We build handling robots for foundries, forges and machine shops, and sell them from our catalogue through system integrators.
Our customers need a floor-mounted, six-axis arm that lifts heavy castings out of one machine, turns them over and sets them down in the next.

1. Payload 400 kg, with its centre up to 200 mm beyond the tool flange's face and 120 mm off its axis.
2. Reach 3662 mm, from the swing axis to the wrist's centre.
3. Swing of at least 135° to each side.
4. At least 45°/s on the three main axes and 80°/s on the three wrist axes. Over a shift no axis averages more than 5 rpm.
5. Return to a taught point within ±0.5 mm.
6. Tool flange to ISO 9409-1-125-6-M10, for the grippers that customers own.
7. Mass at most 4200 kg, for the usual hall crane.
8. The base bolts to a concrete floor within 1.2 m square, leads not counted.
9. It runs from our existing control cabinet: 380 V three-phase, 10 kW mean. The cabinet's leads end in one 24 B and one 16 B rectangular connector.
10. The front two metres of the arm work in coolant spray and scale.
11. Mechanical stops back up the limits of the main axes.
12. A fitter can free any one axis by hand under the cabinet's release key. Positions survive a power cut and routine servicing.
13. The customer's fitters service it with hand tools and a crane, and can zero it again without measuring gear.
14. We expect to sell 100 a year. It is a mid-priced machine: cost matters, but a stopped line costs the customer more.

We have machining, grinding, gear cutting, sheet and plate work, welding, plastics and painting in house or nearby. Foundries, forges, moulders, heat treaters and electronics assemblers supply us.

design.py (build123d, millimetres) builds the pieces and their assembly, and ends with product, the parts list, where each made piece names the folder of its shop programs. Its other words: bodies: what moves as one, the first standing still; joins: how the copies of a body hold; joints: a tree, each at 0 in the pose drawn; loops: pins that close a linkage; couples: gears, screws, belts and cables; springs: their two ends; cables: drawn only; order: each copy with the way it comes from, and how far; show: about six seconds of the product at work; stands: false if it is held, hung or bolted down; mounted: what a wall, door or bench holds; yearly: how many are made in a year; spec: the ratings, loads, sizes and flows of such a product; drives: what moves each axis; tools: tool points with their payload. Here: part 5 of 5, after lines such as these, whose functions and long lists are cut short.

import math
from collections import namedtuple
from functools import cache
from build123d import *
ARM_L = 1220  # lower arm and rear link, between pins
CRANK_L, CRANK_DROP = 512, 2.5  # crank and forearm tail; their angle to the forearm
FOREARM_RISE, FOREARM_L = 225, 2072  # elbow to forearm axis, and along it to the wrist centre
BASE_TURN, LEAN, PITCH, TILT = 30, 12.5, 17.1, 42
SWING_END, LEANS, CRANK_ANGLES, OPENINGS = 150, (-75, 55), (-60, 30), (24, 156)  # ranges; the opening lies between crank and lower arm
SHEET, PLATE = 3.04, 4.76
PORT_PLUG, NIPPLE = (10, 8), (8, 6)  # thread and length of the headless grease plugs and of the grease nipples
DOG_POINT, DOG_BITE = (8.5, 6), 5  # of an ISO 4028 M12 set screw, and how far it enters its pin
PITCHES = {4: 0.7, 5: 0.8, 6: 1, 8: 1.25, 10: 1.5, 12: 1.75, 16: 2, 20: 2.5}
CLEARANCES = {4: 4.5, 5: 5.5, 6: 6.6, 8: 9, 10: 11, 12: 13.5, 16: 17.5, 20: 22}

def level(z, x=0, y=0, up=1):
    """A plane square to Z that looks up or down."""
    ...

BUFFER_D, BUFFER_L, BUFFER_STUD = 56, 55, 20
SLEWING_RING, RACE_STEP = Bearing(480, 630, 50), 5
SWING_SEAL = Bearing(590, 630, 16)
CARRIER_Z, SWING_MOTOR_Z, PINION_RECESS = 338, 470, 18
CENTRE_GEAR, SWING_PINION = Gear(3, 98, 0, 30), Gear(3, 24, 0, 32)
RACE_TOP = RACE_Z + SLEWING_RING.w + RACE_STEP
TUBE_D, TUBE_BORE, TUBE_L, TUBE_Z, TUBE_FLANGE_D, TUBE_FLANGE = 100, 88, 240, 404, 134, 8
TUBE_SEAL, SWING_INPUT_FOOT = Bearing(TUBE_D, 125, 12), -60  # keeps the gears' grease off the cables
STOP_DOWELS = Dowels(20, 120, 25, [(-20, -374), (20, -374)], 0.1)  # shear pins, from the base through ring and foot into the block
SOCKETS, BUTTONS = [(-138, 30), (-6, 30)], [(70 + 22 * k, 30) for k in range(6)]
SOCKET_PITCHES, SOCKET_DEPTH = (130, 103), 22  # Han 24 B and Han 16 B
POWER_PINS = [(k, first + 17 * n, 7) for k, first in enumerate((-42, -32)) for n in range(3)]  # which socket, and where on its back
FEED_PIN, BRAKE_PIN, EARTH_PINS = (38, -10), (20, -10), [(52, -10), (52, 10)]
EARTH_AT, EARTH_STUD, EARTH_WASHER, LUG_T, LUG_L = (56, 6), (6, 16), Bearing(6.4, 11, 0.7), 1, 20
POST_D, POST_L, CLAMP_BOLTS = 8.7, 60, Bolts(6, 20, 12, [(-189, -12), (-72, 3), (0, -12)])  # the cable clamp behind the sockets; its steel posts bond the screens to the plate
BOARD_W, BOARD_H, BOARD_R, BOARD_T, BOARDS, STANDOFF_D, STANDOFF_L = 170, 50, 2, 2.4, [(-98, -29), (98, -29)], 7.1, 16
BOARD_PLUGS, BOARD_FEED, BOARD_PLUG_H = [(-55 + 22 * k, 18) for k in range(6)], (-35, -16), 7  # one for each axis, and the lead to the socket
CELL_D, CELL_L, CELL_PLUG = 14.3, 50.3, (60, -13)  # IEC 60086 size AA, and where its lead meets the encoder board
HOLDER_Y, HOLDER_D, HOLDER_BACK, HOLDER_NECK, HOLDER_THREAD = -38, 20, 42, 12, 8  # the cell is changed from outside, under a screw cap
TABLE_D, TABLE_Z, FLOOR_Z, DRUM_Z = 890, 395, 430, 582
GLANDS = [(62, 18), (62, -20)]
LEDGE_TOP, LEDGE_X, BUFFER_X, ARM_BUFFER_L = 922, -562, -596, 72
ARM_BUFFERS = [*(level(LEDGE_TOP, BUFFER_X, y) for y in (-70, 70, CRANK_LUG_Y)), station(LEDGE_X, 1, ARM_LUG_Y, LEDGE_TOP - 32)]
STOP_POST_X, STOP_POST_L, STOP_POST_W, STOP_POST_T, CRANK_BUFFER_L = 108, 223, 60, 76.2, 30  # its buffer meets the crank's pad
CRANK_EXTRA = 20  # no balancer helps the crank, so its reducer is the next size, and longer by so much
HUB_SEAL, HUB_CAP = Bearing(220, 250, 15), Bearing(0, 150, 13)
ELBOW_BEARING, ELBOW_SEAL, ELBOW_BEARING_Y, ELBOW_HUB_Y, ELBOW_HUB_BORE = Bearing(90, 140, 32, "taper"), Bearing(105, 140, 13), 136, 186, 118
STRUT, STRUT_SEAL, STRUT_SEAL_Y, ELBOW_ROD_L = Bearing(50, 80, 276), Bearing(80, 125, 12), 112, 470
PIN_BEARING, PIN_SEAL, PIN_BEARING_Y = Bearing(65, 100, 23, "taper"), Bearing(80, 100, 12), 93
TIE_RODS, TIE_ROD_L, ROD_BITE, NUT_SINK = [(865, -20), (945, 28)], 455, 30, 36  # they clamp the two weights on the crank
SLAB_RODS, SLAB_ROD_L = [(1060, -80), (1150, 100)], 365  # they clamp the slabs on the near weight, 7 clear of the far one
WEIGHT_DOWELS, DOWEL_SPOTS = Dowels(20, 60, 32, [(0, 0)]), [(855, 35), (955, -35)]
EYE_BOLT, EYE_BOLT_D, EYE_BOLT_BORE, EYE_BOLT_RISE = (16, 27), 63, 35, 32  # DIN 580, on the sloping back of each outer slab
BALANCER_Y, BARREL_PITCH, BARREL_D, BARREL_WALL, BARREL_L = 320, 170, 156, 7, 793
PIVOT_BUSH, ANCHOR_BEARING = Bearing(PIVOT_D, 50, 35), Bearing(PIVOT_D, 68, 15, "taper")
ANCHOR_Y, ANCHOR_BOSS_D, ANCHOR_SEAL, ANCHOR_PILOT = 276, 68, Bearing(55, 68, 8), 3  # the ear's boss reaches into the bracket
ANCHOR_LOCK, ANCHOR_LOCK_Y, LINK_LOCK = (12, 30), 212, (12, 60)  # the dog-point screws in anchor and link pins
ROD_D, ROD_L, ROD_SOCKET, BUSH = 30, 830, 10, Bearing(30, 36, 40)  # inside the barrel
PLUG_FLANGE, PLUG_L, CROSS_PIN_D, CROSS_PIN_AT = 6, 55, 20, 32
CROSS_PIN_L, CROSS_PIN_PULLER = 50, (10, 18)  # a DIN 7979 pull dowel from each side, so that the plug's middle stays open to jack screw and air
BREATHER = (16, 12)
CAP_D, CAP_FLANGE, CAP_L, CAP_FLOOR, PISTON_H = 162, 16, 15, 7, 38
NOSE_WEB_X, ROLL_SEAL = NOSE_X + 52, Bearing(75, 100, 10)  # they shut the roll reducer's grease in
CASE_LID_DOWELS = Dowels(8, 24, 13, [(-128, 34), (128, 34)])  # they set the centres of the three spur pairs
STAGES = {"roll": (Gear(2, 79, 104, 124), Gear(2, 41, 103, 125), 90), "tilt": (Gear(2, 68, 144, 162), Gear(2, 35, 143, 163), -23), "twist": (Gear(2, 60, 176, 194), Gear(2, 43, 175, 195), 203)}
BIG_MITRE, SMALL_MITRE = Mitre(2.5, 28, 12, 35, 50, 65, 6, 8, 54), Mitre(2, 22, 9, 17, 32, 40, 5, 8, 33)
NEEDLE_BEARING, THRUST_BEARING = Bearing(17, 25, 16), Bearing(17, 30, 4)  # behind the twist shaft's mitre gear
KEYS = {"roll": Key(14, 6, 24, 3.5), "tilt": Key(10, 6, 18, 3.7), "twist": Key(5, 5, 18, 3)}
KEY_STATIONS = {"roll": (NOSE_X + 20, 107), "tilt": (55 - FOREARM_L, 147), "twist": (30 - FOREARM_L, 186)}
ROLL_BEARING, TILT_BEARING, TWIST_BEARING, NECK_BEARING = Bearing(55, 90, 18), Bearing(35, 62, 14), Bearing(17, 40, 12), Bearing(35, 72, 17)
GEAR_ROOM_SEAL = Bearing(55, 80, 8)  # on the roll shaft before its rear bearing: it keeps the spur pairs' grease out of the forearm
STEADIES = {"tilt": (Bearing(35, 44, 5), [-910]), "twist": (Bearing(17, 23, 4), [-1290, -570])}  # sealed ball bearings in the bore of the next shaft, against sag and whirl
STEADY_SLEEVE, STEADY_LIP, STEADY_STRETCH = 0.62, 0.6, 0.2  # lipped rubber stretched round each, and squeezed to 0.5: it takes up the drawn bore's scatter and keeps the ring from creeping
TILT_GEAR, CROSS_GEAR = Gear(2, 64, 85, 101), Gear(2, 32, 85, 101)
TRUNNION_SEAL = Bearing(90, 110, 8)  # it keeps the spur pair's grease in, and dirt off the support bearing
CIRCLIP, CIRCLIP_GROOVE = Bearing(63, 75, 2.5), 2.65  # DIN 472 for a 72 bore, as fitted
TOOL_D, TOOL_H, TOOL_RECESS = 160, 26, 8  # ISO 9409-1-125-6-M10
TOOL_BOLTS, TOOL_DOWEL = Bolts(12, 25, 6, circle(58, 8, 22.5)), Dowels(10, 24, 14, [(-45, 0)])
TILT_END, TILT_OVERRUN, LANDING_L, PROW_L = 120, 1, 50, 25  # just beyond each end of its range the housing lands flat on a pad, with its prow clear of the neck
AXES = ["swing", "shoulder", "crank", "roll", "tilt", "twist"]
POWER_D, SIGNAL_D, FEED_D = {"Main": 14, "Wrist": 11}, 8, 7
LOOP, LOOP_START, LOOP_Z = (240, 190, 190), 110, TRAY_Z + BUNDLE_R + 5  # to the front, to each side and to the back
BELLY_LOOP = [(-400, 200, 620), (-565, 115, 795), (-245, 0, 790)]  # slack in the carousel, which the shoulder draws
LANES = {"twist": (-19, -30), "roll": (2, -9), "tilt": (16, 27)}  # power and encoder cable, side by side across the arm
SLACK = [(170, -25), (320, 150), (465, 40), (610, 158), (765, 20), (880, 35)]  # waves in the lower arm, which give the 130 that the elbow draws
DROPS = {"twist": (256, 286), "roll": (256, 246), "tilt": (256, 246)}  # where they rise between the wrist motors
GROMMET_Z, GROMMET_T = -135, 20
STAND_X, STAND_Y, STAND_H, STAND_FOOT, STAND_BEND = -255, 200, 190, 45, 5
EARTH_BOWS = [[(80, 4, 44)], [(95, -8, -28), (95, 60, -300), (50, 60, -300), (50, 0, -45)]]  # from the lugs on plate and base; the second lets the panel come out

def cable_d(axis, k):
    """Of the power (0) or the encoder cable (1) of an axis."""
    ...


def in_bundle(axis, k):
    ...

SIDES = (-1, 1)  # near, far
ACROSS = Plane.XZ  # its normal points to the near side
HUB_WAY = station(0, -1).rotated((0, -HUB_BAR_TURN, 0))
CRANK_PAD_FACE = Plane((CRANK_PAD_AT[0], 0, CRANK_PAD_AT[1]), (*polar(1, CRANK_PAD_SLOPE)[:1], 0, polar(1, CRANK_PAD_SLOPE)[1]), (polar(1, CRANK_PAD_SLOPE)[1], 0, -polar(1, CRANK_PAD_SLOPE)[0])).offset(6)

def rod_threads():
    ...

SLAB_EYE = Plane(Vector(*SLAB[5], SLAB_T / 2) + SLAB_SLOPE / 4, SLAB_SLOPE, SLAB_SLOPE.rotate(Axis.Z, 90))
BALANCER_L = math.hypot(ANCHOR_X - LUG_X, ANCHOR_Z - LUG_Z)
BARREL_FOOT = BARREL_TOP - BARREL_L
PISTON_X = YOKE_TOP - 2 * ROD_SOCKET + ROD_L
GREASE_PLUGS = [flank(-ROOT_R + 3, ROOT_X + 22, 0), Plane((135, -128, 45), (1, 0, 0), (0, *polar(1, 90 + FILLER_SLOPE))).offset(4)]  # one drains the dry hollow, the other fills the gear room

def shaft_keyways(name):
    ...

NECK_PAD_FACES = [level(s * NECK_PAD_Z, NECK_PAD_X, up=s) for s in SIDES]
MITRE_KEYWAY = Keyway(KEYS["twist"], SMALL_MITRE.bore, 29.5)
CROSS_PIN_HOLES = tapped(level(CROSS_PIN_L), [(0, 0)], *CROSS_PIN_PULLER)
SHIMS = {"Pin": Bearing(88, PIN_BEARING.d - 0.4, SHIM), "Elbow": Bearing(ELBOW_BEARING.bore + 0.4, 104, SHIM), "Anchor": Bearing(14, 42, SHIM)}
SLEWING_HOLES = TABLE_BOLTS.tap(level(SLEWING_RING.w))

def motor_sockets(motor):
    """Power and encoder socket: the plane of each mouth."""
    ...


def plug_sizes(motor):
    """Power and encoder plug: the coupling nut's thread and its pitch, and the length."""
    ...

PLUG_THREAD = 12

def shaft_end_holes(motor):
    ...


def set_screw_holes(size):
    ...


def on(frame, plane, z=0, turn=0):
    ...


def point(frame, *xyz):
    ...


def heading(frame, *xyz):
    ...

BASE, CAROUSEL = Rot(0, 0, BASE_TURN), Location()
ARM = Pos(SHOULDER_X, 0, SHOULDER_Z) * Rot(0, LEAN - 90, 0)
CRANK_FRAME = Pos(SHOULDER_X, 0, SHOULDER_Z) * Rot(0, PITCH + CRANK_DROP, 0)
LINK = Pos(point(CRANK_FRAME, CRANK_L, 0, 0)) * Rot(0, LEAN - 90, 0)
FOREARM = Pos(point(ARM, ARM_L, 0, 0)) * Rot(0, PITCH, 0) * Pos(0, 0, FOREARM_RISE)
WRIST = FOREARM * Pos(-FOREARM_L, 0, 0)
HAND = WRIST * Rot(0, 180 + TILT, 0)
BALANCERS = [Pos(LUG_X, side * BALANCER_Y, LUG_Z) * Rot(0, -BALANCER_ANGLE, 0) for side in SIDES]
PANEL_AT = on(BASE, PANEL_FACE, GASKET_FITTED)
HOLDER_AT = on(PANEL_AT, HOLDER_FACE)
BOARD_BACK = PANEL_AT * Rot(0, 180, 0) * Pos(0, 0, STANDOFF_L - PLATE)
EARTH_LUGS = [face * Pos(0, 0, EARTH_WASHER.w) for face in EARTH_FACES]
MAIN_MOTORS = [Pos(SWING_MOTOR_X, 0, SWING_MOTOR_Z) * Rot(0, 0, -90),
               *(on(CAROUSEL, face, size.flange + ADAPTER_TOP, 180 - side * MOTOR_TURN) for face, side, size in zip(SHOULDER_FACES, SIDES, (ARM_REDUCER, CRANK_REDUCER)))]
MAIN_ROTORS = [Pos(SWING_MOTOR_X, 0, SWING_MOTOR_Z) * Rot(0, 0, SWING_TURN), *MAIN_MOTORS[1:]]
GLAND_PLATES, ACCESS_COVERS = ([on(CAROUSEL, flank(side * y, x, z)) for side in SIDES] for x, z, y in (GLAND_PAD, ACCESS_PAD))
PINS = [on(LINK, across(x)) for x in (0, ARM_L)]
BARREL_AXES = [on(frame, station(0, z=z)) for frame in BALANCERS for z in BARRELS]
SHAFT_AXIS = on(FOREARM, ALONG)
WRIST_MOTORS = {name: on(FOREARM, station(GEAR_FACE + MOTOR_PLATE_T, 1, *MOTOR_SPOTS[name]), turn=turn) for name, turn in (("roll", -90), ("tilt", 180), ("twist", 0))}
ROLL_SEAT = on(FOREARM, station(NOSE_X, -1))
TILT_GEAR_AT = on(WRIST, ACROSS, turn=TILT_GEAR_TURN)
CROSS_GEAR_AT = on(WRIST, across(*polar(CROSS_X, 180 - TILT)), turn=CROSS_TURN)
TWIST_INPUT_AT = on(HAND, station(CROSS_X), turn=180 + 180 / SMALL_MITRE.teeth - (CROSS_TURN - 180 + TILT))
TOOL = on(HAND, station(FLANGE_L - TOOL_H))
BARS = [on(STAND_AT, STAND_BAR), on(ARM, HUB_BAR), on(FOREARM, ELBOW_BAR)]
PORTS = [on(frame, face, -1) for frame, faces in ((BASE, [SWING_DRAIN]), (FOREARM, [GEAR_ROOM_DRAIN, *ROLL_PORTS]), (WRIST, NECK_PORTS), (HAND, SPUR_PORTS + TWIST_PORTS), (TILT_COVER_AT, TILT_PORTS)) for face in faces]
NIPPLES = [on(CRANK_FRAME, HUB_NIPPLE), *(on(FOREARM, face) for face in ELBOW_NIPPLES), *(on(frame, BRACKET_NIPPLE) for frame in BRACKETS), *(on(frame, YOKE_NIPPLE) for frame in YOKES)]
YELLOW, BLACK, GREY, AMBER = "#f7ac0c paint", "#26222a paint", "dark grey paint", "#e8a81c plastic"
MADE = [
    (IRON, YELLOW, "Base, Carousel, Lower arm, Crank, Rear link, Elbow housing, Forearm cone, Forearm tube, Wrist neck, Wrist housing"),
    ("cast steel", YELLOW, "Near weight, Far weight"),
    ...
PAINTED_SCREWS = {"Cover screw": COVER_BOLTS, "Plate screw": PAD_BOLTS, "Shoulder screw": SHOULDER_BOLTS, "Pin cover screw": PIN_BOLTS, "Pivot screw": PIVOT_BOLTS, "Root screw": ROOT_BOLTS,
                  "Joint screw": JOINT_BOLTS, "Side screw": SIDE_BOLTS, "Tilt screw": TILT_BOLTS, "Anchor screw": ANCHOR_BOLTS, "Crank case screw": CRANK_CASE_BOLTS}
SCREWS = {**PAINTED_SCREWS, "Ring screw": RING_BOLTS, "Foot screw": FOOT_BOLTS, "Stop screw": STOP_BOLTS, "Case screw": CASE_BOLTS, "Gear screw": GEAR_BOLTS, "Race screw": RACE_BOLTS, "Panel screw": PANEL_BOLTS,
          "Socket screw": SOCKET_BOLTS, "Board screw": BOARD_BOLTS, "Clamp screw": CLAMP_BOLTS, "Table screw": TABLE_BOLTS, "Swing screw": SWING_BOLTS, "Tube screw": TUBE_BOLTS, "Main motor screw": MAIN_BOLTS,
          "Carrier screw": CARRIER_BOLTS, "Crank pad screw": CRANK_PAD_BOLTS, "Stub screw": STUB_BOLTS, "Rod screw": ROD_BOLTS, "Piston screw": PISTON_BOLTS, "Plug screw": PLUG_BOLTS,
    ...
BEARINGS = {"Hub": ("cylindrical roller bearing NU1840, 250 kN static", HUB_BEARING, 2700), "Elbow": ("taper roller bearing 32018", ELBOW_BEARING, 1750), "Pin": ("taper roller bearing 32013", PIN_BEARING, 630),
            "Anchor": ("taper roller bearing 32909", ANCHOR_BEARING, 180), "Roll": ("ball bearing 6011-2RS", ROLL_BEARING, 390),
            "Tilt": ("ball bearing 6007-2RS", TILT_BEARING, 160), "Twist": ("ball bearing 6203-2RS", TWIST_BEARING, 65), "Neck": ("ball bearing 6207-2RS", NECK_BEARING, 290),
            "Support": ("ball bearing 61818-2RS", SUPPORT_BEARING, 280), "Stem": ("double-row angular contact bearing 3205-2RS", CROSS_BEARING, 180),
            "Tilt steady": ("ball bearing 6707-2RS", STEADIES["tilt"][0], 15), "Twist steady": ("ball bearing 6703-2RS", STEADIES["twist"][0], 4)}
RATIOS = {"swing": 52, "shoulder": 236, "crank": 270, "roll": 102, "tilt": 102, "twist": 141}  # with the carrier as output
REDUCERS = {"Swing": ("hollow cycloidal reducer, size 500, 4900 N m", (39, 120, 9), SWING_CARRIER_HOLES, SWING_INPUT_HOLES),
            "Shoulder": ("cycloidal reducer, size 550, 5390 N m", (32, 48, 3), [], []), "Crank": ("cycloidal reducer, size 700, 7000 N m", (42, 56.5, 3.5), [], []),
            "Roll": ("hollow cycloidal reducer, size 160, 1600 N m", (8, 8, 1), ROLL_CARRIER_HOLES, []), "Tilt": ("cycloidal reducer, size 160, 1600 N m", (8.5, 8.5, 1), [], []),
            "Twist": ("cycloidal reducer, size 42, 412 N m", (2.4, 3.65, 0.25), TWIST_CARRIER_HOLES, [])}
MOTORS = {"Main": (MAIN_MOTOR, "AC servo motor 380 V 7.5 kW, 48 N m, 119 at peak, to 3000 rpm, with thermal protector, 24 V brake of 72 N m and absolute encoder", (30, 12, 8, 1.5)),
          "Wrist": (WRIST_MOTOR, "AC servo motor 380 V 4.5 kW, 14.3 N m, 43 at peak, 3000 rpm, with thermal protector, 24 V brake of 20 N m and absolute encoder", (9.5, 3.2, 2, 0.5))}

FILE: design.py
PLUG_RATINGS = {("power", 40): "630 V 70 A", ("power", 23): "630 V 30 A", ("encoder", 23): "12 poles", ("encoder", 17): "12 poles"}
MOTOR_PARTS, REDUCER_PARTS = ("stator", "rotor", "brake", "encoder"), ("case", "carrier", "input")


def threads(holes):
    return [{"male": False, "d": h.tap, "pitch": PITCHES[h.tap], "from": h.at, "to": h.at + h.way * h.thread} for h in holes]


def thread(male, d, pitch, plane, length):
    return {"male": male, "d": d, "pitch": pitch, "from": plane.origin, "to": plane.offset(length).origin}


def bought(name, finish, material, grams, **more):
    return {"bought": name, "finish": finish, "material": material, "grams": grams, **{k: v for k, v in more.items() if v}}


def sizes(size):
    return f"{size.bore} x {size.d} x {size.w}"


pieces = {name: {"folder": name.lower().replace(" ", "_"), "material": material, "finish": finish} for material, finish, names in MADE for name in names.split(", ")}
pieces |= {name: {"bought": f"ISO4762 M{b.size}x{b.length}", "finish": YELLOW if name in PAINTED_SCREWS else "blackened steel"} for name, b in SCREWS.items()}
pieces |= {f"{name} bearing {ring}": bought(f"{kind}, {sizes(size)}", "steel", "steel", round(share * grams)) for name, (kind, size, grams) in BEARINGS.items() for ring, share in (("inner", 0.45), ("outer", 0.55))}
pieces |= {f"{name} reducer {part}": bought(f"{kind} at 15 rpm, {RATIOS[name.lower()]}:1, ground h7 pilots", (BLACK if name in ("Shoulder", "Crank") else YELLOW) if part == "case" and name != "Swing" else "steel", "steel", 1000 * kg, threads=threads(holes))
           for name, (kind, masses, *tapped_holes) in REDUCERS.items() for part, kg, holes in zip(REDUCER_PARTS, masses, [[], *tapped_holes])}
for name, (size, kind, masses) in MOTORS.items():
    pieces |= {f"{name} {part}": bought(kind, "steel" if part == "rotor" else BLACK, "steel", 1000 * kg) for part, kg in zip(MOTOR_PARTS, masses)}
    pieces[f"{name} O-ring"] = {"bought": f"ORING {size.pilot + 4}x{size.cord}", "material": "rubber NBR"}
    pieces[f"{name} rotor"]["threads"] = threads(shaft_end_holes(size))
    pieces[f"{name} end washer"] = bought(f"shaft end washer {CLEARANCES[size.end.size]} x {size.shaft_d + 7} x {size.end.grip}", "steel", "steel", size.shaft_d)
    for part, use, mouth, (d, pitch, length) in zip(("stator", "encoder"), ("power", "encoder"), motor_sockets(size), plug_sizes(size)):
        pieces[f"{name} {part}"]["threads"] = [thread(True, d, pitch, mouth, PLUG_THREAD)]
        pieces[f"{name} {use} plug"] = bought(f"keyed {use} plug M{d}, {PLUG_RATINGS[use, d]}", BLACK, "zinc", round(d * d * length / 380), threads=[thread(False, d, pitch, Plane.XY, PLUG_THREAD)])
pieces["Near weight"]["threads"] = threads(rod_threads())
pieces |= {f"{name} seal": bought(f"radial shaft seal {sizes(size)}", "black rubber", "rubber NBR", grams)
           for name, size, grams in (("Swing", SWING_SEAL, 900), ("Tube", TUBE_SEAL, 80), ("Hub", HUB_SEAL, 260), ("Pin", PIN_SEAL, 50), ("Elbow", ELBOW_SEAL, 110), ("Anchor", ANCHOR_SEAL, 16), ("Roll", ROLL_SEAL, 55),
                                     ("Strut", STRUT_SEAL, 120), ("Gear room", GEAR_ROOM_SEAL, 35), ("Trunnion", TRUNNION_SEAL, 40))}
pieces |= {f"{name} dowel": {"bought": f"ISO2338 {pins.d}x{pins.length}"} for name, pins in (("Stop", STOP_DOWELS), ("Weight", WEIGHT_DOWELS), ("Motor plate", CASE_LID_DOWELS), ("Tool", TOOL_DOWEL))}
pieces |= {f"{name} shim": bought(f"laminated shim ring {sizes(size)}", "steel", "steel", 7) for name, size in SHIMS.items()}
pieces |= {f"{name.title()} key": bought(f"parallel key DIN 6885 A {key.w} x {key.h} x {key.length}", "steel", "steel", round(key.w * key.h * key.length / 140)) for name, key in KEYS.items()}
pieces |= {
    "Slewing outer ring": bought(f"crossed roller slewing bearing {sizes(SLEWING_RING)}", "steel", "steel", 24000),
    "Slewing inner ring": bought(f"crossed roller slewing bearing {sizes(SLEWING_RING)}", "steel", "steel", 22000, threads=threads(SLEWING_HOLES)),
    "Big mitre": bought("hardened mitre gear, module 2.5, 28 teeth, bore 35 with keyway", "steel", "steel", 400, threads=threads(set_screw_holes(BIG_MITRE))),
    "Big set screw": {"bought": f"ISO4026 M{BIG_MITRE.screw}x{BIG_MITRE.screw_l}"},
    "Small mitre": bought("hardened mitre gear, module 2, 22 teeth, bore 17 with keyway", "steel", "steel", 125, threads=threads(set_screw_holes(SMALL_MITRE))),
    "Small set screw": {"bought": f"ISO4026 M{SMALL_MITRE.screw}x{SMALL_MITRE.screw_l}"},
    **{f"{name} buffer": bought(f"polyurethane buffer {BUFFER_D} x {length} with M12 stud", finish, "TPU", grams, threads=[thread(True, 12, 1.75, Plane.XY, -BUFFER_STUD)])
       for name, length, finish, grams in (("Swing", BUFFER_L, "black rubber", 210), ("Arm", ARM_BUFFER_L, "black rubber", 260), ("Link", BUFFER_L, AMBER, 210), ("Crank", CRANK_BUFFER_L, AMBER, 140))},
    "Grease plug": bought("flanged screw plug M12, with sealing ring", "blackened steel", "steel", 12, threads=[thread(True, 12, 1.75, Plane.XY, -12)]),
    **{name: bought(f"{kind} M{d} x {length}", finish, material, grams, threads=[thread(True, d, PITCHES[d], Plane.XY, -length)])
       for name, kind, (d, length), finish, material, grams in (("Port plug", "headless screw plug with sealing coat,", PORT_PLUG, YELLOW, "steel", 4), ("Grease nipple", "grease nipple DIN 71412 A,", NIPPLE, "zinc steel", "steel", 5),
                                                                ("Breather", "headless sintered breather plug", BREATHER, "bronze", "bronze", 14), ("Eye bolt", "lifting eye bolt DIN 580", EYE_BOLT, YELLOW, "steel", 280))},
    **{f"{name} set screw": bought(f"dog-point set screw DIN 915 M{d} x {length}", "blackened steel", "steel", round(0.7 * length), threads=[thread(True, d, PITCHES[d], Plane.XY, DOG_POINT[1] - length)])
       for name, (d, length) in (("Anchor", ANCHOR_LOCK), ("Link", LINK_LOCK))},
    "Neck circlip": bought(f"circlip DIN 472 {NECK_BEARING.d} x {CIRCLIP.w}", "blackened steel", "spring steel", 22, flexible=True),
    "Hub end cap": bought(f"rubber-covered sealing cap {HUB_CAP.d} x {HUB_CAP.w}", "black rubber", "rubber NBR", 190),
    "Rod bush": bought(f"bronze bush {sizes(BUSH)}", "bronze", "bronze", 100),
    "Yoke bush": bought(f"POM-lined wrapped bush {sizes(PIVOT_BUSH)}, with grease pockets and hole", "bronze", "bronze", 100),
    "Needle bearing": bought(f"needle bearing NK17/16, {sizes(NEEDLE_BEARING)}", "steel", "steel", 24),
    **{f"{name.title()} steady sleeve": bought(f"rubber bearing sleeve {size.d} x {STEADY_SLEEVE} x {size.w + 2}", "black rubber", "rubber NBR", round(size.d * size.w / 280, 1)) for name, (size, _) in STEADIES.items()},
    "Thrust bearing": bought(f"needle thrust bearing AXK1730 with two AS washers, {sizes(THRUST_BEARING)}", "steel", "steel", 12),
    "Power socket": bought("Han 24 B bulkhead housing with five modules of 2 x 70 A, 1000 V, one of 17 x 10 A for the brakes, and earth terminals for 10 mm2", "grey paint", "aluminium", 400),
    "Signal socket": bought("Han 16 B bulkhead housing with a screened module of 20 poles for the encoders, and three modules of 3 x 40 A and 4 x 10 A, 830 V, for the wrist", "grey paint", "aluminium", 300),
    **{f"Cell {part}": bought("panel holder for one AA cell, with sealed screw cap and lead", "black plastic", "PA6", grams, threads=[thread(part == "holder", HOLDER_D, 1, level(z), -HOLDER_THREAD)])
       for part, grams, z in (("holder", 14, HOLDER_NECK), ("cap", 4, 0))},
    "Cell": {"bought": "CELL AA"},  # ER14505, 3.6 V
    "Earth stud": {"bought": "STUD M{}x{}".format(*EARTH_STUD)},
    "Earth lug": bought("ring terminal M6 for 6 mm2", "tinned copper", "copper", 3),
    "Earth washer": bought("toothed lock washer DIN 6798 A6.4", "steel", "steel", 0.4),
    "Earth nut": {"bought": f"ISO4032 M{EARTH_STUD[0]}"},
    "Clamp post": {"bought": f"STANDOFF M{CLAMP_BOLTS.size}x{POST_L}"},
    "Panel clamp": bought("split EMC cable clamp frame for 13 cables, whose conductive inserts grip the bared screens all round", "aluminium", "aluminium", 400),
    "Bundle clamp": bought("round split cable clamp frame with rubber inserts for 12 cables", "black plastic", "PA6", 230),
    "Clamp bar": bought("split cable clamp bar with rubber inserts for 6 cables", "black plastic", "PA6", 80),
    "Crotch grommet": bought("slit edge grommet for a 170 x 110 window", "black rubber", "rubber EPDM", 80),
    "Forearm grommet": bought("slit multiple grommet for a 90 x 76 window and 6 cables", "black rubber", "rubber EPDM", 130),
    "Power grommet": bought("cable grommet for a 20 hole and a 14 cable", "black rubber", "rubber EPDM", 6),
    "Encoder grommet": bought("cable grommet for a 20 hole and an 8 cable", "black rubber", "rubber EPDM", 8),
    "Brake button": bought("push button, normally open, 24 V 3 A, bush M10 x 0.75", "black plastic", "PA6", 8, threads=[thread(True, 10, 0.75, Plane.XY, 11)]),
    "Button nut": {"bought": "ISO4035 M10x0.75"},
    "Standoff": {"bought": f"STANDOFF M4x{STANDOFF_L}"},
    "Tie rod": {"bought": f"ROD M20x{TIE_ROD_L}"},
    "Slab rod": {"bought": f"ROD M20x{SLAB_ROD_L}"},
    "Elbow rod": {"bought": f"ROD M20x{ELBOW_ROD_L}"},
    "Tie nut": {"bought": "ISO4032 M20"},
    "Cross pin": bought(f"hardened pull dowel DIN 7979 D {CROSS_PIN_D} x {CROSS_PIN_L}, with air flat", "blackened steel", "steel", 110, threads=threads(CROSS_PIN_HOLES)),
}


def copies(names, *numbers):
    """Copies of the pieces named; a screw's number counts whole patterns."""
    found = []
    for name in names.split(", "):
        count = len(SCREWS[name].points) if name in SCREWS else 1
        found += [f"{name}-{(n - 1) * count + k + 1}" for n in numbers or (1,) for k in range(count)]
    return found


def motor(size, n):
    return copies(f"{size} stator, {size} brake, {size} encoder, {size} O-ring, {size} power plug, {size} encoder plug, {size} motor screw", n)


def rings(name, *numbers):
    return copies(f"{name} bearing inner, {name} bearing outer", *numbers)


FOUR = (1, 2, 3, 4)
PAIRS = {"near": (1, (1, 2)), "far": (2, (3, 4))}  # each balancer's number, and those of its barrels
bodies = {
    "base": copies("Base"),
    "carousel": [*copies("Carousel, Swing reducer carrier, Slewing inner ring, Carrier shim, Table screw, Swing screw, Cable tube, Bundle clamp, Tube screw, Turntable cover, Cover screw, Shoulder reducer case, Crank reducer case"),
                 *copies("Cable plate, Access cover, Power grommet, Encoder grommet, Motor adapter, Pivot pin, Pivot screw", 1, 2), *copies("Plate screw, Arm buffer", *FOUR), *copies("Grease plug", *range(3, 8)),
                 *copies("Shoulder screw, Crank case screw, Stop post, Post screw, Crank buffer, Cable stand, Stand screw, Clamp bar, Bar screw"), *motor("Main", 1), *motor("Main", 2), *motor("Main", 3)],
    "swing input": copies("Swing reducer input, Tube seal, Centre gear, Gear screw"),
    "swing rotor": copies("Main rotor, Swing pinion, Main end washer, Main end screw"),
    "shoulder rotor": ["Main rotor-2", "Shoulder reducer input-1"],
    "crank rotor": ["Main rotor-3", "Crank reducer input-1"],
    "lower arm": [*copies("Lower arm, Shoulder reducer carrier, Carrier screw, Hub bearing inner, Hub end cap, Crotch grommet, Elbow strut, Elbow rod"), *copies("Clamp bar, Bar screw", 2), *copies("Anchor bearing inner", *FOUR), *copies("Tie nut", 5, 6),
                  *copies("Elbow stub, Elbow shim, Stub screw, Elbow bearing inner, Anchor pin, Anchor shim, Anchor cap, Anchor screw, Anchor set screw, Link buffer", 1, 2)],
    "crank": [*copies("Crank, Crank reducer carrier, Hub bearing outer, Hub seal, Grease nipple, Crank pad, Crank pad screw, Near weight, Far weight, Middle slab, Crank carrier screw"), *copies("Weight dowel, Tie nut", *FOUR),
              *copies("Tie rod, Slab rod, Weight slab, Eye bolt, Pin seal, Pin bearing outer, Pin shim, Pin cover, Pin cover screw", 1, 2)],
    "link": [*copies("Rear link"), *copies("Link pin, Link set screw", 1, 2), *copies("Pin spacer, Pin bearing inner", *FOUR)],
    "forearm": [*copies("Elbow housing, Forearm grommet, Forearm cone, Root screw, Forearm tube, Joint screw, Motor plate, Motor plate screw, Roll reducer case, Roll screw, Roll seal, Gear room seal, Zero block, Zero block screw"), "Twist bearing outer-2",
                *copies("Grease plug, Elbow bearing outer, Elbow seal, Strut seal, Roll bearing outer, Motor plate dowel", 1, 2), *copies("Port plug", 2, 3, 4), *copies("Grease nipple", 2, 3), *copies("Clamp bar, Bar screw", 3),
                *copies("Pin seal, Pin bearing outer, Pin shim, Pin cover, Pin cover screw", 3, 4), *motor("Wrist", 1), *motor("Wrist", 2), *motor("Wrist", 3)],
    **{f"{side} yoke": copies("Yoke, Yoke bush", n) + copies("Grease nipple", n + 5) + copies("Rod, Rod screw, Piston, Piston screw", *two) for side, (n, two) in PAIRS.items()},
    **{f"{side} barrels": [f"Bracket-{n}", f"Grease nipple-{n + 3}", *copies("Barrel, Barrel cap, Rod bush, Barrel plug, Plug screw, Breather, Anchor bearing outer, Anchor seal, Outer spring, Inner spring, Spring guide", *two),
                           *copies("Cross pin", *two, *(k + 4 for k in two))] for side, (n, two) in PAIRS.items()},
    **{f"{name} rotor": [*copies("Wrist rotor, Wrist end washer, Wrist end screw", n), f"{name.title()} pinion-1"] for n, name in enumerate(STAGES, 1)},
    "roll shaft": [*copies("Roll shaft, Roll wheel, Roll reducer input, Tilt bearing outer, Tilt steady bearing outer, Tilt steady sleeve"), *copies("Roll key, Roll bearing inner", 1, 2)],
    "tilt shaft": [*copies("Tilt shaft, Tilt steady bearing inner, Needle bearing, Tilt bearing inner, Neck bearing inner, Big mitre, Big set screw"), *copies("Tilt key, Twist steady bearing outer, Twist steady sleeve", 1, 2)],
    "tilt wheel": copies("Tilt wheel, Twist bearing outer"),
    "twist shaft": [*copies("Twist shaft, Thrust bearing, Small mitre, Small set screw"), *copies("Twist key, Twist bearing inner, Twist steady bearing inner", 1, 2)],
    "twist wheel": copies("Twist wheel"),
    "neck": [*copies("Wrist neck, Neck screw, Roll reducer carrier, Neck bearing outer, Neck sleeve, Neck circlip, Trunnion, Trunnion screw, Support bearing inner, Stem bearing outer, Tilt reducer carrier, Tilt carrier screw"),
             *copies("Neck pad, Neck pad screw", 1, 2), *copies("Zero block, Zero block screw", 2), *copies("Port plug", 5, 6)],
    "tilt input": ["Tilt reducer input-1", "Big mitre-2"],
    "idler": ["Idler gear-1", "Twist key-3", "Stem bearing inner-1", "Stem spacer-1"],
    "idler mitre": ["Small mitre-2", "Small set screw-2"],
    "hand": [*copies("Wrist housing, Side cover, Side screw, Trunnion seal, Support bearing outer, Tilt reducer case, Tilt cover, Tilt screw, Twist reducer case, Twist screw"), "Stem bearing outer-2", *copies("Port plug", *range(7, 13))],
    "cross shaft": ["Cross gear-1", "Small mitre-3", "Small set screw-3", "Twist key-4", "Stem bearing inner-2", "Stem spacer-2"],
    "twist input": ["Twist reducer input-1", "Small mitre-4", "Small set screw-4"],
    "flange": copies("Tool flange, Tool screw, Tool dowel, Twist reducer carrier"),
}


def pressed(*pairs):
    return [[a, b, "press"] for a, b in pairs]


def pressed_in(holder, names, *numbers):
    return pressed(*((copy, holder) for copy in copies(names, *numbers)))


def retained(holder, names, *numbers):
    """Bearing rings that are set with retaining compound."""
    return [[copy, holder, "glue"] for copy in copies(names, *numbers)]

joins = [
    *pressed(("Swing seal-1", "Base-1"), ("Tube seal-1", "Swing reducer input-1"), ("Forearm grommet-1", "Elbow housing-1"),
             *((copy, "Connector plate-1") for copy in [*copies("Standoff", *range(1, 9)), *copies("Clamp post", 1, 2, 3), "Earth stud-1"])),
    *pressed_in("Base-1", "Stop dowel", 1, 2), *pressed_in("Lower arm-1", "Hub bearing inner, Hub end cap, Crotch grommet"), *pressed_in("Lower arm-1", "Anchor pin", 1, 2),
    *pressed_in("Crank-1", "Hub bearing outer, Hub seal"), *pressed_in("Crank-1", "Weight dowel", *FOUR), *pressed_in("Elbow housing-1", "Elbow seal, Strut seal, Motor plate dowel", 1, 2),
    *(join for n in (1, 2) for join in pressed((f"Yoke bush-{n}", f"Yoke-{n}"), (f"Power grommet-{n}", f"Cable plate-{n}"), (f"Encoder grommet-{n}", f"Cable plate-{n}"))),
    *(join for n, two in PAIRS.values() for join in pressed_in(f"Bracket-{n}", "Anchor bearing outer, Anchor seal", *two)),
    *(join for n in FOUR for join in pressed((f"Pin seal-{n}", "Crank-1" if n < 3 else "Elbow housing-1"), (f"Rod bush-{n}", f"Barrel cap-{n}"), (f"Spring guide-{n}", f"Barrel cap-{n}"), *((f"Cross pin-{k}", f"Barrel plug-{n}") for k in (n, n + 4)))),
    *([f"Barrel cap-{n}", f"Barrel-{n}", "weld"] for n in FOUR),  # a MIG fillet all round
    *pressed(("Roll bearing outer-1", "Elbow housing-1"), ("Roll bearing outer-2", "Forearm cone-1"), ("Roll seal-1", "Forearm tube-1"), ("Gear room seal-1", "Elbow housing-1"), ("Roll wheel-1", "Roll shaft-1"),
             ("Tilt bearing outer-1", "Roll wheel-1"), ("Twist bearing outer-1", "Tilt wheel-1"), ("Twist bearing outer-2", "Motor plate-1"), ("Big mitre-2", "Tilt reducer input-1"),
             ("Support bearing inner-1", "Trunnion-1"), ("Support bearing outer-1", "Wrist housing-1"), ("Trunnion seal-1", "Wrist housing-1"), ("Tool dowel-1", "Twist reducer carrier-1")),
    *pressed_in("Tilt shaft-1", "Neck bearing inner, Needle bearing"), *pressed_in("Roll shaft-1", "Tilt steady sleeve"), *pressed_in("Tilt shaft-1", "Twist steady sleeve", 1, 2),
    *retained("Trunnion-1", "Stem bearing outer"), *retained("Wrist housing-1", "Stem bearing outer", 2), *retained("Roll shaft-1", "Roll bearing inner", 1, 2),
    *retained("Tilt shaft-1", "Tilt bearing inner, Tilt steady bearing inner"), *retained("Twist shaft-1", "Twist bearing inner"), *retained("Twist shaft-1", "Twist steady bearing inner", 1, 2),
    *([f"{name} steady sleeve-{n}", f"{name} steady bearing outer-{n}", "press"] for name, n in (("Tilt", 1), ("Twist", 1), ("Twist", 2))),
]

UP, FAR, NEAR = Vector(0, 0, 1), Vector(0, 1, 0), Vector(0, -1, 0)
BACK, OUT = heading(FOREARM, 1, 0, 0), heading(HAND, 1, 0, 0)


def hinge(name, parent, child, place, axis, **more):
    return {"name": name, "type": "hinge", "on": parent, "moves": child, "at": place.position, "axis": axis, **more}


def spinning(name, parent, place, axis):
    return hinge(name, parent, name, place, axis)


def still(axis):
    """The controller holds the other axes while one runs."""
    return {other: 0 for other in AXES if other != axis}


CRANK_ANGLE = PITCH + CRANK_DROP
OPENING = 90 - LEAN + CRANK_ANGLE
CRANK_CLEAR = {"crank": -30}  # where the shoulder can run from end to end
joints = [
    hinge("swing", "base", "carousel", Pos(0, 0, RACE_TOP), UP, range=[BASE_TURN - SWING_END, BASE_TURN + SWING_END]),
    hinge("shoulder", "carousel", "lower arm", ARM, FAR, range=[angle - LEAN for angle in LEANS], after=CRANK_CLEAR),
    hinge("crank", "carousel", "crank", CRANK_FRAME, FAR, range=[angle - CRANK_ANGLE for angle in CRANK_ANGLES], after={"shoulder": -30}),
    hinge("elbow", "lower arm", "forearm", ARM * Pos(ARM_L, 0, 0), FAR, range=[angle - OPENING for angle in OPENINGS], after=CRANK_CLEAR),
    hinge("link", "crank", "link", LINK, FAR, range=[OPENING - angle for angle in OPENINGS[::-1]], after=CRANK_CLEAR),
    hinge("roll", "forearm", "neck", ROLL_SEAT, BACK, range=[-360, 360], after=still("roll")),
    hinge("tilt", "neck", "hand", WRIST, FAR, range=[-TILT_END - TILT, TILT_END - TILT], after=still("tilt")),
    hinge("twist", "hand", "flange", TOOL, OUT, range=[-360, 360], after=still("twist")),
    *(joint for side, frame in zip(PAIRS, BALANCERS) for joint in (hinge(f"{side} yoke", "carousel", f"{side} yoke", frame, FAR, range=[-104.7, 49.2], after=CRANK_CLEAR),
                                                                    {"name": f"{side} stroke", "type": "slide", "on": f"{side} yoke", "moves": f"{side} barrels", "at": point(frame, BARREL_FOOT, 0, 0), "axis": heading(frame, 1, 0, 0), "range": [-26, 190], "after": CRANK_CLEAR})),
    spinning("swing input", "carousel", Pos(0, 0, CARRIER_Z), UP),
    spinning("swing rotor", "carousel", MAIN_ROTORS[0], UP),
    spinning("shoulder rotor", "carousel", MAIN_ROTORS[1], FAR),
    spinning("crank rotor", "carousel", MAIN_ROTORS[2], FAR),
    *(spinning(f"{name} rotor", "forearm", place, BACK) for name, place in WRIST_MOTORS.items()),
    spinning("roll shaft", "forearm", FOREARM, BACK),
    spinning("tilt shaft", "neck", WRIST, BACK),
    spinning("twist shaft", "neck", WRIST, BACK),
    spinning("tilt input", "neck", WRIST, FAR),
    *(spinning(f"{name} wheel", "forearm", SHAFT_AXIS * Pos(0, 0, KEY_STATIONS[name][1]), BACK) for name in ("tilt", "twist")),
    spinning("idler mitre", "neck", TILT_GEAR_AT * Pos(0, 0, MITRE_KEYWAY.at), FAR),
    spinning("idler", "hand", WRIST, FAR),
    spinning("cross shaft", "hand", CROSS_GEAR_AT, FAR),
    spinning("twist input", "hand", TWIST_INPUT_AT, OUT),
]


def keyed_loop(hub, shaft, frame, way):
    return {"between": [hub, shaft], "type": "slot", "at": point(frame, way.d / 2 + 1, 0, way.at), "axis": heading(frame, 1, 0, 0), "along": heading(frame, 0, 0, 1)}


loops = [{"between": ["link", "forearm"], "at": PINS[1].position, "axis": FAR},
         *({"between": [f"{side} barrels", "lower arm"], "at": point(frame, BALANCER_L, 0, 0), "axis": FAR} for side, frame in zip(PAIRS, BALANCERS)),
         *(keyed_loop(f"{name} wheel", f"{name} shaft", SHAFT_AXIS, shaft_keyways(name)[1]) for name in ("tilt", "twist")), keyed_loop("idler mitre", "idler", TILT_GEAR_AT, MITRE_KEYWAY)]


def reduced(follows, drive, output="carrier"):
    ratio = RATIOS[drive] if output == "carrier" else 1 - RATIOS[drive]
    return {"follows": follows, "drive": drive, "ratio": ratio, "between": copies(f"{drive.title()} reducer input, {drive.title()} reducer {output}"), "unit": True}


def geared(follows, drive, ratio, *between):
    return {"follows": follows, "drive": drive, "ratio": ratio, "between": between}


couples = [
    reduced("swing input", "swing") | {"ratio": RATIOS["swing"] - 1},  # its motor rides on the carrier
    reduced("shoulder rotor", "shoulder"), reduced("crank rotor", "crank"),
    reduced("roll shaft", "roll"), reduced("tilt input", "tilt", "case"), reduced("twist input", "twist"),
    geared("swing rotor", "swing input", -CENTRE_GEAR.teeth / SWING_PINION.teeth, "Swing pinion-1", "Centre gear-1"),
    geared("tilt shaft", "tilt input", -1, "Big mitre-1", "Big mitre-2"),
    geared("cross shaft", "twist input", 1, "Small mitre-3", "Small mitre-4"),
    geared("idler", "cross shaft", -CROSS_GEAR.teeth / TILT_GEAR.teeth, "Idler gear-1", "Cross gear-1"),
    geared("twist shaft", "idler mitre", 1, "Small mitre-1", "Small mitre-2"),
    *(geared(f"{name} rotor", "roll shaft" if name == "roll" else f"{name} wheel", -gear.teeth / pinion.teeth, f"{name.title()} pinion-1", f"{name.title()} wheel-1") for name, (gear, pinion, _) in STAGES.items()),
]


def drive(joint, size, n, rated, peak, speed, **more):
    return {"joint": joint, "by": copies(f"{size} stator, {size} rotor", n), "rated": rated, "peak": peak, "speed": speed, "brake": True, **more}


# Each rating is what the motor gives through the gearing at 80%, but no more than the reducer bears: 1.39 times its rated torque at a mean 5 rpm, and five times for a moment.
# The controller speeds up with 2.5 times at most. With 400 kg, 230 from the flange, the shoulder holds 4900 N m beside its balancers (15400 without them), and the crank 7500.
# The wrist holds 400 kg whose centre lies within 230 of the flange's face and 140 of its axis: 1900 N m at roll and tilt, 550 at twist. Its drivers' current limits set its peaks.
drives = [drive("swing", "Main", 1, 6800, 19800, 70), drive("shoulder", "Main", 2, 7500, 22400, 65), drive("crank", "Main", 3, 9700, 25700, 55),
          drive("roll", "Wrist", 1, 2220, 5110, 90), drive("tilt", "Wrist", 2, 2220, 5110, 90, **{"with": "roll"}),
          drive("twist", "Wrist", 3, 570, 2060, 140, **{"with": "tilt"})]  # this motor also turns with the roll


def put(what, way=None, travel=150):
    return {"put": what, **({"from": way, "travel": travel} if way else {})}


def fit(names, way, travel=150, n=1):
    """One step for each of the pieces named, all from one side."""
    return [put(copies(name, n), way, travel) for name in names.split(", ")]


def group(name, steps, way, travel):
    return [{"group": name, "steps": steps}, put([f"@{name}"], way, travel)]


def unit(name):
    return copies(", ".join(f"{name} reducer {part}" for part in REDUCER_PARTS))


def motor_steps(size, n, place, pinion=None):
    way = heading(place, 0, 0, 1)
    bench = [put(copies(", ".join(f"{size} {part}" for part in MOTOR_PARTS), n)), *fit(f"{size} O-ring", -way, 150, n), *(fit(pinion, -way) + fit(f"{size} end washer, {size} end screw", -way, 120, n) if pinion else [])]
    rise = [heading(FOREARM, 0, 0, 260)] if size == "Wrist" and n > 1 else []  # out from between the two lower motors
    plugs = [{"put": copies(f"{size} {use} plug", n), "path": [heading(on(place, mouth), 0, 0, 16), *rise]} for use, mouth in zip(("power", "encoder"), motor_sockets(MOTORS[size][0]))]
    return [*group(f"{size.lower()} motor {n}", bench, way, 160), *fit(f"{size} motor screw", way, 60, n), *plugs]


def screwed_in(name, places, *numbers):
    return [put(copies(name, n), heading(places[n - 1], 0, 0, 1), 15) for n in numbers]


def steady_steps(name, n, travel):
    return [put(rings(f"{name} steady", n), BACK, travel), *fit(f"{name} steady sleeve", BACK, travel, n)]


def bar_steps(n):
    return fit("Clamp bar, Bar screw", heading(BARS[n - 1], 0, 0, 1), 30, n)


def one_by_one(name, way, travel):
    return [put([copy], way, travel) for copy in copies(name)]


def mitre_steps(size, n, place, key=None):
    return [*([put([key], heading(place, 1, 0, 0), 10)] if key else []), *fit(f"{size} mitre", heading(place, 0, 0, -1), 60, n), *fit(f"{size} set screw", heading(place, -1, 0, 0), 30, n)]


def barrel_steps(n, way):
    bench = [put(copies("Barrel", n)), *fit("Barrel cap, Rod bush", -way, 80, n), *fit("Outer spring, Inner spring, Spring guide", way, BARREL_L + 20, n),
             *group(f"piston {n}", [put(copies("Rod", n)), *fit("Piston, Piston screw", way, 60, n)], way, BARREL_L + 200)]
    return [*fit("Barrel plug, Plug screw", -way, 100, n), *group(f"barrel {n}", bench, -way, 100), *fit("Cross pin", NEAR, 60, n), *fit("Cross pin", FAR, 60, n + 4)]


def balancer_steps(side, frame, outward):
    (n, two), way = PAIRS[side], heading(frame, 1, 0, 0)
    bench = [put(copies("Bracket", n)), *(step for k, side in zip(two, SIDES) for step in (put(rings("Anchor", k), outward * side, 80), *fit("Anchor seal", outward * side, 80, k))),
             *screwed_in("Grease nipple", NIPPLES, n + 3), *barrel_steps(two[0], way), *barrel_steps(two[1], way),
             *group(f"{side} yoke", [put(copies("Yoke", n)), *fit("Yoke bush", outward, 60, n), *screwed_in("Grease nipple", NIPPLES, n + 5)], -way, 40), put(copies("Rod screw", *two), -way, 80)]
    build, hang = group(f"{side} balancer", bench, outward, 200)
    swung_in = {"turn": {"at": point(frame, BALANCER_L, 0, 0), "axis": FAR, "angle": 16}}  # jacked out to its length
    return [*fit("Anchor pin", outward, 100, n), *fit("Anchor set screw", heading(ARM, 1, 0, 0), 40, n), build, hang | swung_in,
            *fit("Anchor shim, Anchor cap, Anchor screw, Pivot pin, Pivot screw", outward, 130, n), put(copies("Breather", *two), way, 60)]


PANEL_WAY, SHAFT_RUN = heading(BASE, 1, 0, 0), 2300
base_steps = [
    put(copies("Base")), *fit("Base tray, Tray screw", -UP, 30), put(copies("Stop dowel", 1, 2), UP, 40), *screwed_in("Port plug", PORTS, 1), *fit("Earth washer, Earth lug", PANEL_WAY, 30, 2), *fit("Earth screw", PANEL_WAY, 30),
    *fit("Stop ring, Ring screw, Stop foot, Foot screw, Stop block, Stop screw", UP, 250), put(["Swing buffer-1"], -PANEL_WAY, 30), put(["Swing buffer-2"], PANEL_WAY, 30),
    *group("swing reducer", [put(unit("Swing")), *fit("Tube seal", -UP, 30)], UP, 300), *fit("Case screw, Centre gear, Gear screw", UP, 220), put(copies("Slewing outer ring, Slewing inner ring"), UP), *fit("Race screw, Carrier shim, Swing seal", UP),
    *fit("Carousel", UP), *fit("Table screw, Swing screw", UP, 110), *fit("Cable tube, Bundle clamp, Tube screw, Turntable cover, Cover screw", UP, 280), put(["Grease plug-3"], UP, 25),
    *fit("Stop post, Post screw, Crank buffer, Cable stand, Stand screw", UP, 60), *bar_steps(1),
    *motor_steps("Main", 1, MAIN_MOTORS[0], "Swing pinion"), *(put(copies("Arm buffer", n), face.z_dir, 30) for n, face in enumerate(ARM_BUFFERS, 1)),
    *group("arm and crank", [put(copies("Lower arm")), *fit("Hub end cap, Hub bearing inner", FAR, 60), *bar_steps(2), *fit("Crotch grommet", heading(ARM, 1, 0, 0), 40), put(copies("Link buffer", 1, 2), heading(ARM, 0, 0, -1), 30),
                             *group("crank", [put(copies("Crank")), *fit("Hub bearing outer, Hub seal", NEAR, 60), *screwed_in("Grease nipple", NIPPLES, 1), put(copies("Weight dowel", 1, 2), NEAR, 40), put(copies("Weight dowel", 3, 4), FAR, 40),
                                              *fit("Crank pad, Crank pad screw", heading(on(CRANK_FRAME, CRANK_PAD_FACE), 0, 0, 1), 40)], FAR, 60)], UP, 750),
    *(step for n, name, inner, outer, way in ((1, "Shoulder", "Carrier screw", "Shoulder screw", NEAR), (2, "Crank", "Crank carrier screw", "Crank case screw", FAR))
      for step in (put(unit(name), way, 180), *fit(inner, way, 200), *fit("Motor adapter", way, 200, n), *fit(outer, way, 200),
                   put(copies("Grease plug", 2 * n + 2, 2 * n + 3), way, 25), *motor_steps("Main", n + 1, MAIN_MOTORS[n]))),
]
forearm_steps = [
    put(copies("Elbow housing")), *(step for n, way in ((1, NEAR), (2, FAR)) for step in (*fit("Strut seal", way, 90, n), put(rings("Elbow", n), way, 80), *fit("Elbow seal", way, 40, n))),
    *fit("Gear room seal", BACK, 160), put(rings("Roll", 1), BACK, 160), put(copies("Motor plate dowel", 1, 2), BACK, 20), *fit("Forearm grommet", heading(FOREARM, 0, 0, 1), 40), *bar_steps(3),
    *fit("Forearm cone", -BACK, 70), *one_by_one("Root screw", -BACK, 70), put(rings("Roll", 2), -BACK, 60),
    *group("roll shaft", [put(copies("Roll shaft")), put(["Roll key-1"], FAR, 20)], -BACK, SHAFT_RUN), put(["Roll key-2"], FAR, 10), *fit("Roll wheel", BACK), put(rings("Tilt"), BACK, 100),
    *fit("Forearm tube", -BACK, 950), *one_by_one("Joint screw", -BACK, 70), *fit("Roll seal", -BACK, 90), put(unit("Roll"), -BACK, 90), *fit("Roll screw", -BACK, 40),
    *(put(copies("Grease plug", n), heading(on(FOREARM, face), 0, 0, 1), 25) for n, face in enumerate(GREASE_PLUGS, 1)), *screwed_in("Port plug", PORTS, 2, 3, 4), *screwed_in("Grease nipple", NIPPLES, 2, 3),
    *group("tilt shaft", [put(copies("Tilt shaft")), *group("neck sleeve", [put(copies("Neck sleeve")), put(rings("Neck"), -BACK, 40), *fit("Neck circlip", -BACK, 20)], -BACK, 220),
                          *steady_steps("Tilt", 1, 1200), *mitre_steps("Big", 1, SHAFT_AXIS, "Tilt key-1")], -BACK, SHAFT_RUN),
    put(["Tilt key-2"], FAR, 10), *fit("Tilt wheel", BACK, 100), put(rings("Twist", 1), BACK, 60),
    *group("twist shaft", [put(copies("Twist shaft")), *steady_steps("Twist", 1, 1550), *steady_steps("Twist", 2, 850), *fit("Needle bearing, Thrust bearing", -BACK, 60),
                           *mitre_steps("Small", 1, SHAFT_AXIS, "Twist key-1")], -BACK, SHAFT_RUN),
    put(["Twist key-2"], FAR, 10), *fit("Twist wheel", BACK, 60),
    *group("motor plate", [put(copies("Motor plate")), put(rings("Twist", 2), -BACK, 30)], BACK, 40), *fit("Motor plate screw", BACK, 50),
    *(step for n, name in ((2, "tilt"), (3, "twist"), (1, "roll")) for step in motor_steps("Wrist", n, WRIST_MOTORS[name], f"{name.title()} pinion")),
    *fit("Wrist neck", -BACK, 260), *one_by_one("Neck screw", -BACK, 50), *(step for n, face in enumerate(NECK_PAD_FACES, 1) for step in fit("Neck pad, Neck pad screw", heading(on(WRIST, face), 0, 0, 1), 30, n)),
    *(step for n in (1, 2) for step in fit("Zero block, Zero block screw", NEAR, 30, n)), *screwed_in("Port plug", PORTS, 5, 6), *fit("Wrist housing", OUT, 260),
    *group("tilt reducer", [put(unit("Tilt")), put(["Big mitre-2"], NEAR, 60)], FAR, 120), *fit("Tilt carrier screw, Tilt cover, Tilt screw", FAR, 90), *fit("Trunnion seal", NEAR, 70),
    # The support bearing is pressed onto the trunnion on the bench, and then into the housing by a sleeve on its outer ring.
    *group("trunnion", [put(copies("Trunnion")), put(rings("Support"), FAR, 60)], NEAR, 80), *fit("Trunnion screw", NEAR, 70),
    *group("idler", [put(copies("Idler gear")), put(rings("Stem", 1), FAR, 80), *fit("Stem spacer", FAR, 80), *mitre_steps("Small", 2, TILT_GEAR_AT, "Twist key-3")], NEAR, 110),
    *group("cross shaft", [put(copies("Cross gear")), put(rings("Stem", 2), FAR, 80), *fit("Stem spacer", FAR, 80, 2), *mitre_steps("Small", 3, CROSS_GEAR_AT, "Twist key-4")], NEAR, 110), *fit("Side cover, Side screw", NEAR, 30),
    *group("twist reducer", [put(unit("Twist")), *mitre_steps("Small", 4, TWIST_INPUT_AT)], OUT, 120), *fit("Twist screw, Tool dowel, Tool flange, Tool screw", OUT, 50), *screwed_in("Port plug", PORTS, *range(7, 13)),
]
panel_steps = [put(copies("Connector plate")), put(copies("Standoff", *range(1, 9)), PANEL_WAY, 30), put(copies("Clamp post", 1, 2, 3), PANEL_WAY, 70), *fit("Earth stud", PANEL_WAY, 30), *fit("Earth washer, Earth lug, Earth nut", -PANEL_WAY, 30),
               *fit("Power socket, Signal socket, Socket screw", PANEL_WAY, 40), put(copies("Brake button", *range(1, 7)), -PANEL_WAY, 30), put(copies("Button nut", *range(1, 7)), PANEL_WAY, 30),
               *fit("Button guard, Guard screw, Cell holder, Holder screw, Cell, Cell cap", PANEL_WAY, 60), *fit("Brake board, Encoder board, Board screw, Panel clamp, Clamp screw", -PANEL_WAY, 60)]
order = [
    *base_steps, *group("forearm", forearm_steps, heading(ARM, 1, 0, 0), 400), *fit("Elbow strut", NEAR, 400),
    *(step for n, way in ((1, NEAR), (2, FAR)) for step in (*group(f"stub {n}", [put(copies("Elbow stub", n)), *fit("Elbow shim", -way, 50, n)], way, 120), *fit("Stub screw", way, 120, n))),
    *fit("Elbow rod", NEAR, 500), *fit("Tie nut", NEAR, 40, 5), *fit("Tie nut", FAR, 40, 6),
    *fit("Rear link", heading(LINK, 0.55, 0, -0.835), 500), put(copies("Link pin", 1, 2), NEAR, 260), put(copies("Link set screw", 1, 2), heading(LINK, 0, 0, -1), 80),
    *(step for n in FOUR for way in [NEAR if n % 2 else FAR] for step in (*fit("Pin spacer, Pin seal", way, 90, n), put(rings("Pin", n), way, 60), *fit("Pin shim, Pin cover, Pin cover screw", way, 40, n))),
    *group("near weight", [put(copies("Near weight")), put(copies("Tie rod, Slab rod", 1, 2), FAR, 50), *fit("Weight slab, Middle slab", FAR, 450), *fit("Weight slab", FAR, 250, 2), put(copies("Tie nut", 3, 4), FAR, 60)], NEAR, 450),
    *fit("Far weight", FAR), put(copies("Tie nut", 1, 2), FAR, 60), put(copies("Eye bolt", 1, 2), heading(on(on(CRANK_FRAME, ACROSS), SLAB_EYE), 0, 0, 1), 40),
    *balancer_steps("near", BALANCERS[0], NEAR), *balancer_steps("far", BALANCERS[1], FAR),
    *(step for n, way in ((1, NEAR), (2, FAR)) for step in (*fit("Cable plate, Plate screw, Power grommet, Encoder grommet, Access cover", way, 30, n), *fit("Plate screw", way, 30, n + 2))),
    *fit("Panel gasket", PANEL_WAY, 30), *group("panel", panel_steps, PANEL_WAY, 60), *fit("Panel screw", PANEL_WAY, 30),
]


def cable(d, *way, finish="black rubber"):
    """Straights between the (body, corner) given, joined by bends of three and a half diameters."""
    runs = [b[1] - a[1] for a, b in zip(way, way[1:])]
    through = [[*way[0], runs[0].normalized()]]
    for (body, corner), into, out in zip(way[1:], runs, runs[1:]):
        reach = 3.5 * d * math.tan(math.radians(into.get_angle(out)) / 2)
        through += [[body, corner + run.normalized() * (side * reach), run.normalized()] for run, side in ((into, -1), (out, 1))[:2 if reach > 0.5 else 1]]
    return {"d": d, "finish": finish, "through": [*through, [*way[-1], runs[-1].normalized()]]}


def via(body, frame, *points):
    return [(body, point(frame, *p)) for p in points]


def socket_back(k, x, y, run):
    return via("base", PANEL_AT * Pos(*SOCKETS[k]), (x, y, PLATE - SOCKET_DEPTH), (x, y, PLATE - SOCKET_DEPTH - run))


def board_plug(k, x, y, run):
    return via("base", BOARD_BACK * Pos(*BOARDS[k]), (x, y, BOARD_T + BOARD_PLUG_H), (x, y, BOARD_T + BOARD_PLUG_H + run))


def motor_cable(axis, k):
    """The power (0) or the encoder cable (1) of an axis, from the connector box to the motor's plug."""
    n = AXES.index(axis)
    size, place, body = ("Main", MAIN_MOTORS[n], "carousel") if n < 3 else ("Wrist", WRIST_MOTORS[axis], "forearm")
    x, y = in_bundle(axis, k)
    way = board_plug(1, *BOARD_PLUGS[-1 - n], 75) if k else socket_back(*POWER_PINS[n], 85)
    front, wide, back = (r - y for r in LOOP)
    way += via("base", BASE * Pos(0, 0, LOOP_Z + x), (LOOP_START, -wide), (-front, -wide), (-front, wide), (back, wide), (back, y), (x, y))
    way += via("carousel", CAROUSEL, (x, y, TUBE_Z - 10))
    plug, length = on(place, motor_sockets(MOTORS[size][0])[k]), plug_sizes(MOTORS[size][0])[k][2]
    end = point(plug, 0, 0, length)
    if axis == "swing":
        way += via("carousel", CAROUSEL, (x, y, 520 + 80 * k), (-30, end.Y - 68, end.Z - 20), (end.X, end.Y - 68, end.Z))
    elif n < 3:
        side = SIDES[n - 1]
        gland = point(GLAND_PLATES[n - 1], *GLANDS[(side > 0) != k], 0)
        way += via("carousel", CAROUSEL, (x, y, 595), (-60, side * 310, 680 - 30 * k), (gland.X, side * 310, gland.Z), (gland.X, gland.Y + side * 62, gland.Z))
        way += via("carousel", CAROUSEL, (-440, side * (540 + 30 * k) + CRANK_EXTRA * (side > 0), 865 - 5 * k), point(plug, 0, 0, length + 62 - 27 * k))
    else:
        lane, drop, rise = LANES[axis][k], DROPS[axis][k], 540 + 60 * k - 1.5 * y
        way += via("carousel", CAROUSEL, (x, y, rise)) + via("carousel", Pos(0, lane), (x, STAND_Y, rise), (STAND_X + 60, STAND_Y, FLOOR_Z + STAND_H), *BELLY_LOOP)
        way += via("lower arm", on(ARM, HUB_WAY), (lane, 80, 285), (lane, 0, 240)) + via("lower arm", ARM * Pos(0, lane), (0, 0, 0), *((a, 0, b) for a, b in SLACK), (975, 0, 35))
        way += via("forearm", FOREARM * Pos(0, lane), (0, 0, -FOREARM_RISE - 130), (0, 0, -FOREARM_RISE - 85), (105, 0, -205), (drop, 0, -205), (drop, 0, GROMMET_Z + GROMMET_T + 8))
        way += [("forearm", end - BACK * (point(FOREARM.inverse(), *end).X - drop + 4))]
    return cable(cable_d(axis, k), *way, (body, end))


# The cabinet feeds the base sockets. It holds the six servo drivers with their fuses, and its stop button, gate and enabling switch cut them and the brake supply in two channels.
# The robot works behind that gate, in a fenced cell, and has no guards of its own.
# Power socket: 3 x 380 V from drivers 1 to 3, 25 A and 62 A at peak, in 4 x 6 + 2 x 1 mm2.
#   The fourth core runs from the socket's frame to the motor and the link that it is bolted to, and the pair is that motor's brake: 24 V 0.8 A from its driver's brake output.
#   The connector plate and the base each have an earth wire of 6 mm2 from that frame, on a toothed washer.
# Brake board: 24 V 5 A, fused, from the cabinet's service supply, which is live only while the release key is turned and the enabling switch is held; each button then lifts one brake through a diode.
# Signal socket: 3 x 380 V from drivers 4 to 6, 9.5 A and 22 A at peak, in 4 x 2.5 + 2 x 1 mm2, with a lead from the power socket for the release of their brakes;
#   in its screened module, 5 V 0.8 A and one RS-485 pair for each encoder, which also sends its motor's temperature, through the encoder board.
#   The cell in the plate's holder keeps the turn counts, and that board's capacitor bridges ten minutes for a change of the cell.
# Screens: the panel clamp earths those of all motor and encoder cables; each encoder's also runs through its plug and the board to the screened module and the board's standoffs.
cables = [
    *(motor_cable(axis, k) for axis in AXES for k in (0, 1)),
    cable(FEED_D, *socket_back(0, *FEED_PIN, 78), *board_plug(0, *BOARD_FEED, 75)[::-1]),
    cable(FEED_D, *socket_back(1, 30, 0, 30), *board_plug(1, *BOARD_FEED, 27)[::-1]),
    cable(5, *socket_back(0, *BRAKE_PIN, 22), *socket_back(1, -BRAKE_PIN[0], BRAKE_PIN[1], 22)[::-1]),
    *(cable(5, *socket_back(0, *pin, 28), *via("base", lug, *bow, (50, 0, 3), (LUG_L, 0, 3)), finish="green plastic") for pin, lug, bow in zip(EARTH_PINS, EARTH_LUGS, EARTH_BOWS)),
    cable(3, *via("base", HOLDER_AT, (0, 0, -HOLDER_BACK), (0, 0, -70)), *board_plug(1, *CELL_PLUG, 45)[::-1]),
    *(cable(3, *via("base", PANEL_AT, (x, y, -23), (x, y, -40)), *board_plug(0, *plug, 17)[::-1]) for (x, y), plug in zip(BUTTONS, BOARD_PLUGS[::-1])),
]

product = {
    "name": "Six-axis parallel-link handling robot, 400 kg",
    "yearly": 100,
    "pieces": pieces, "bodies": bodies, "joins": joins, "joints": joints, "loops": loops, "couples": couples, "drives": drives, "cables": cables, "order": order,
    "springs": [{"copy": f"{name} spring-{n}", "from": [f"{side} barrels", point(BARREL_AXES[n - 1], 0, 0, BARREL_FOOT + CAP_L)], "to": [f"{side} yoke", point(BARREL_AXES[n - 1], 0, 0, PISTON_X)]}
                for name in ("Outer", "Inner") for side, (_, two) in PAIRS.items() for n in two],
    "tools": [{"on": "Tool flange-1", "at": point(TOOL, 0, 0, TOOL_H), "payload_kg": 400}],
    "show": [{"move": dict(zip(AXES, pose)), "seconds": seconds} for *pose, seconds in
             ((-45, -50, -50, 0, -95, 0, 1.8), (-45, -15, -15, 0, -125, 90, 1.2), (110, -40, -35, 90, -80, -90, 2.4), (0, 0, 0, 0, 0, 0, 1.8))],
    "stands": False, "mounted": ["Base-1"],
    "spec": {"grams": 3750000, "volts": 380, "watts": 10000, "mates": [["Tool flange-1", "PCD 125"]]},
}
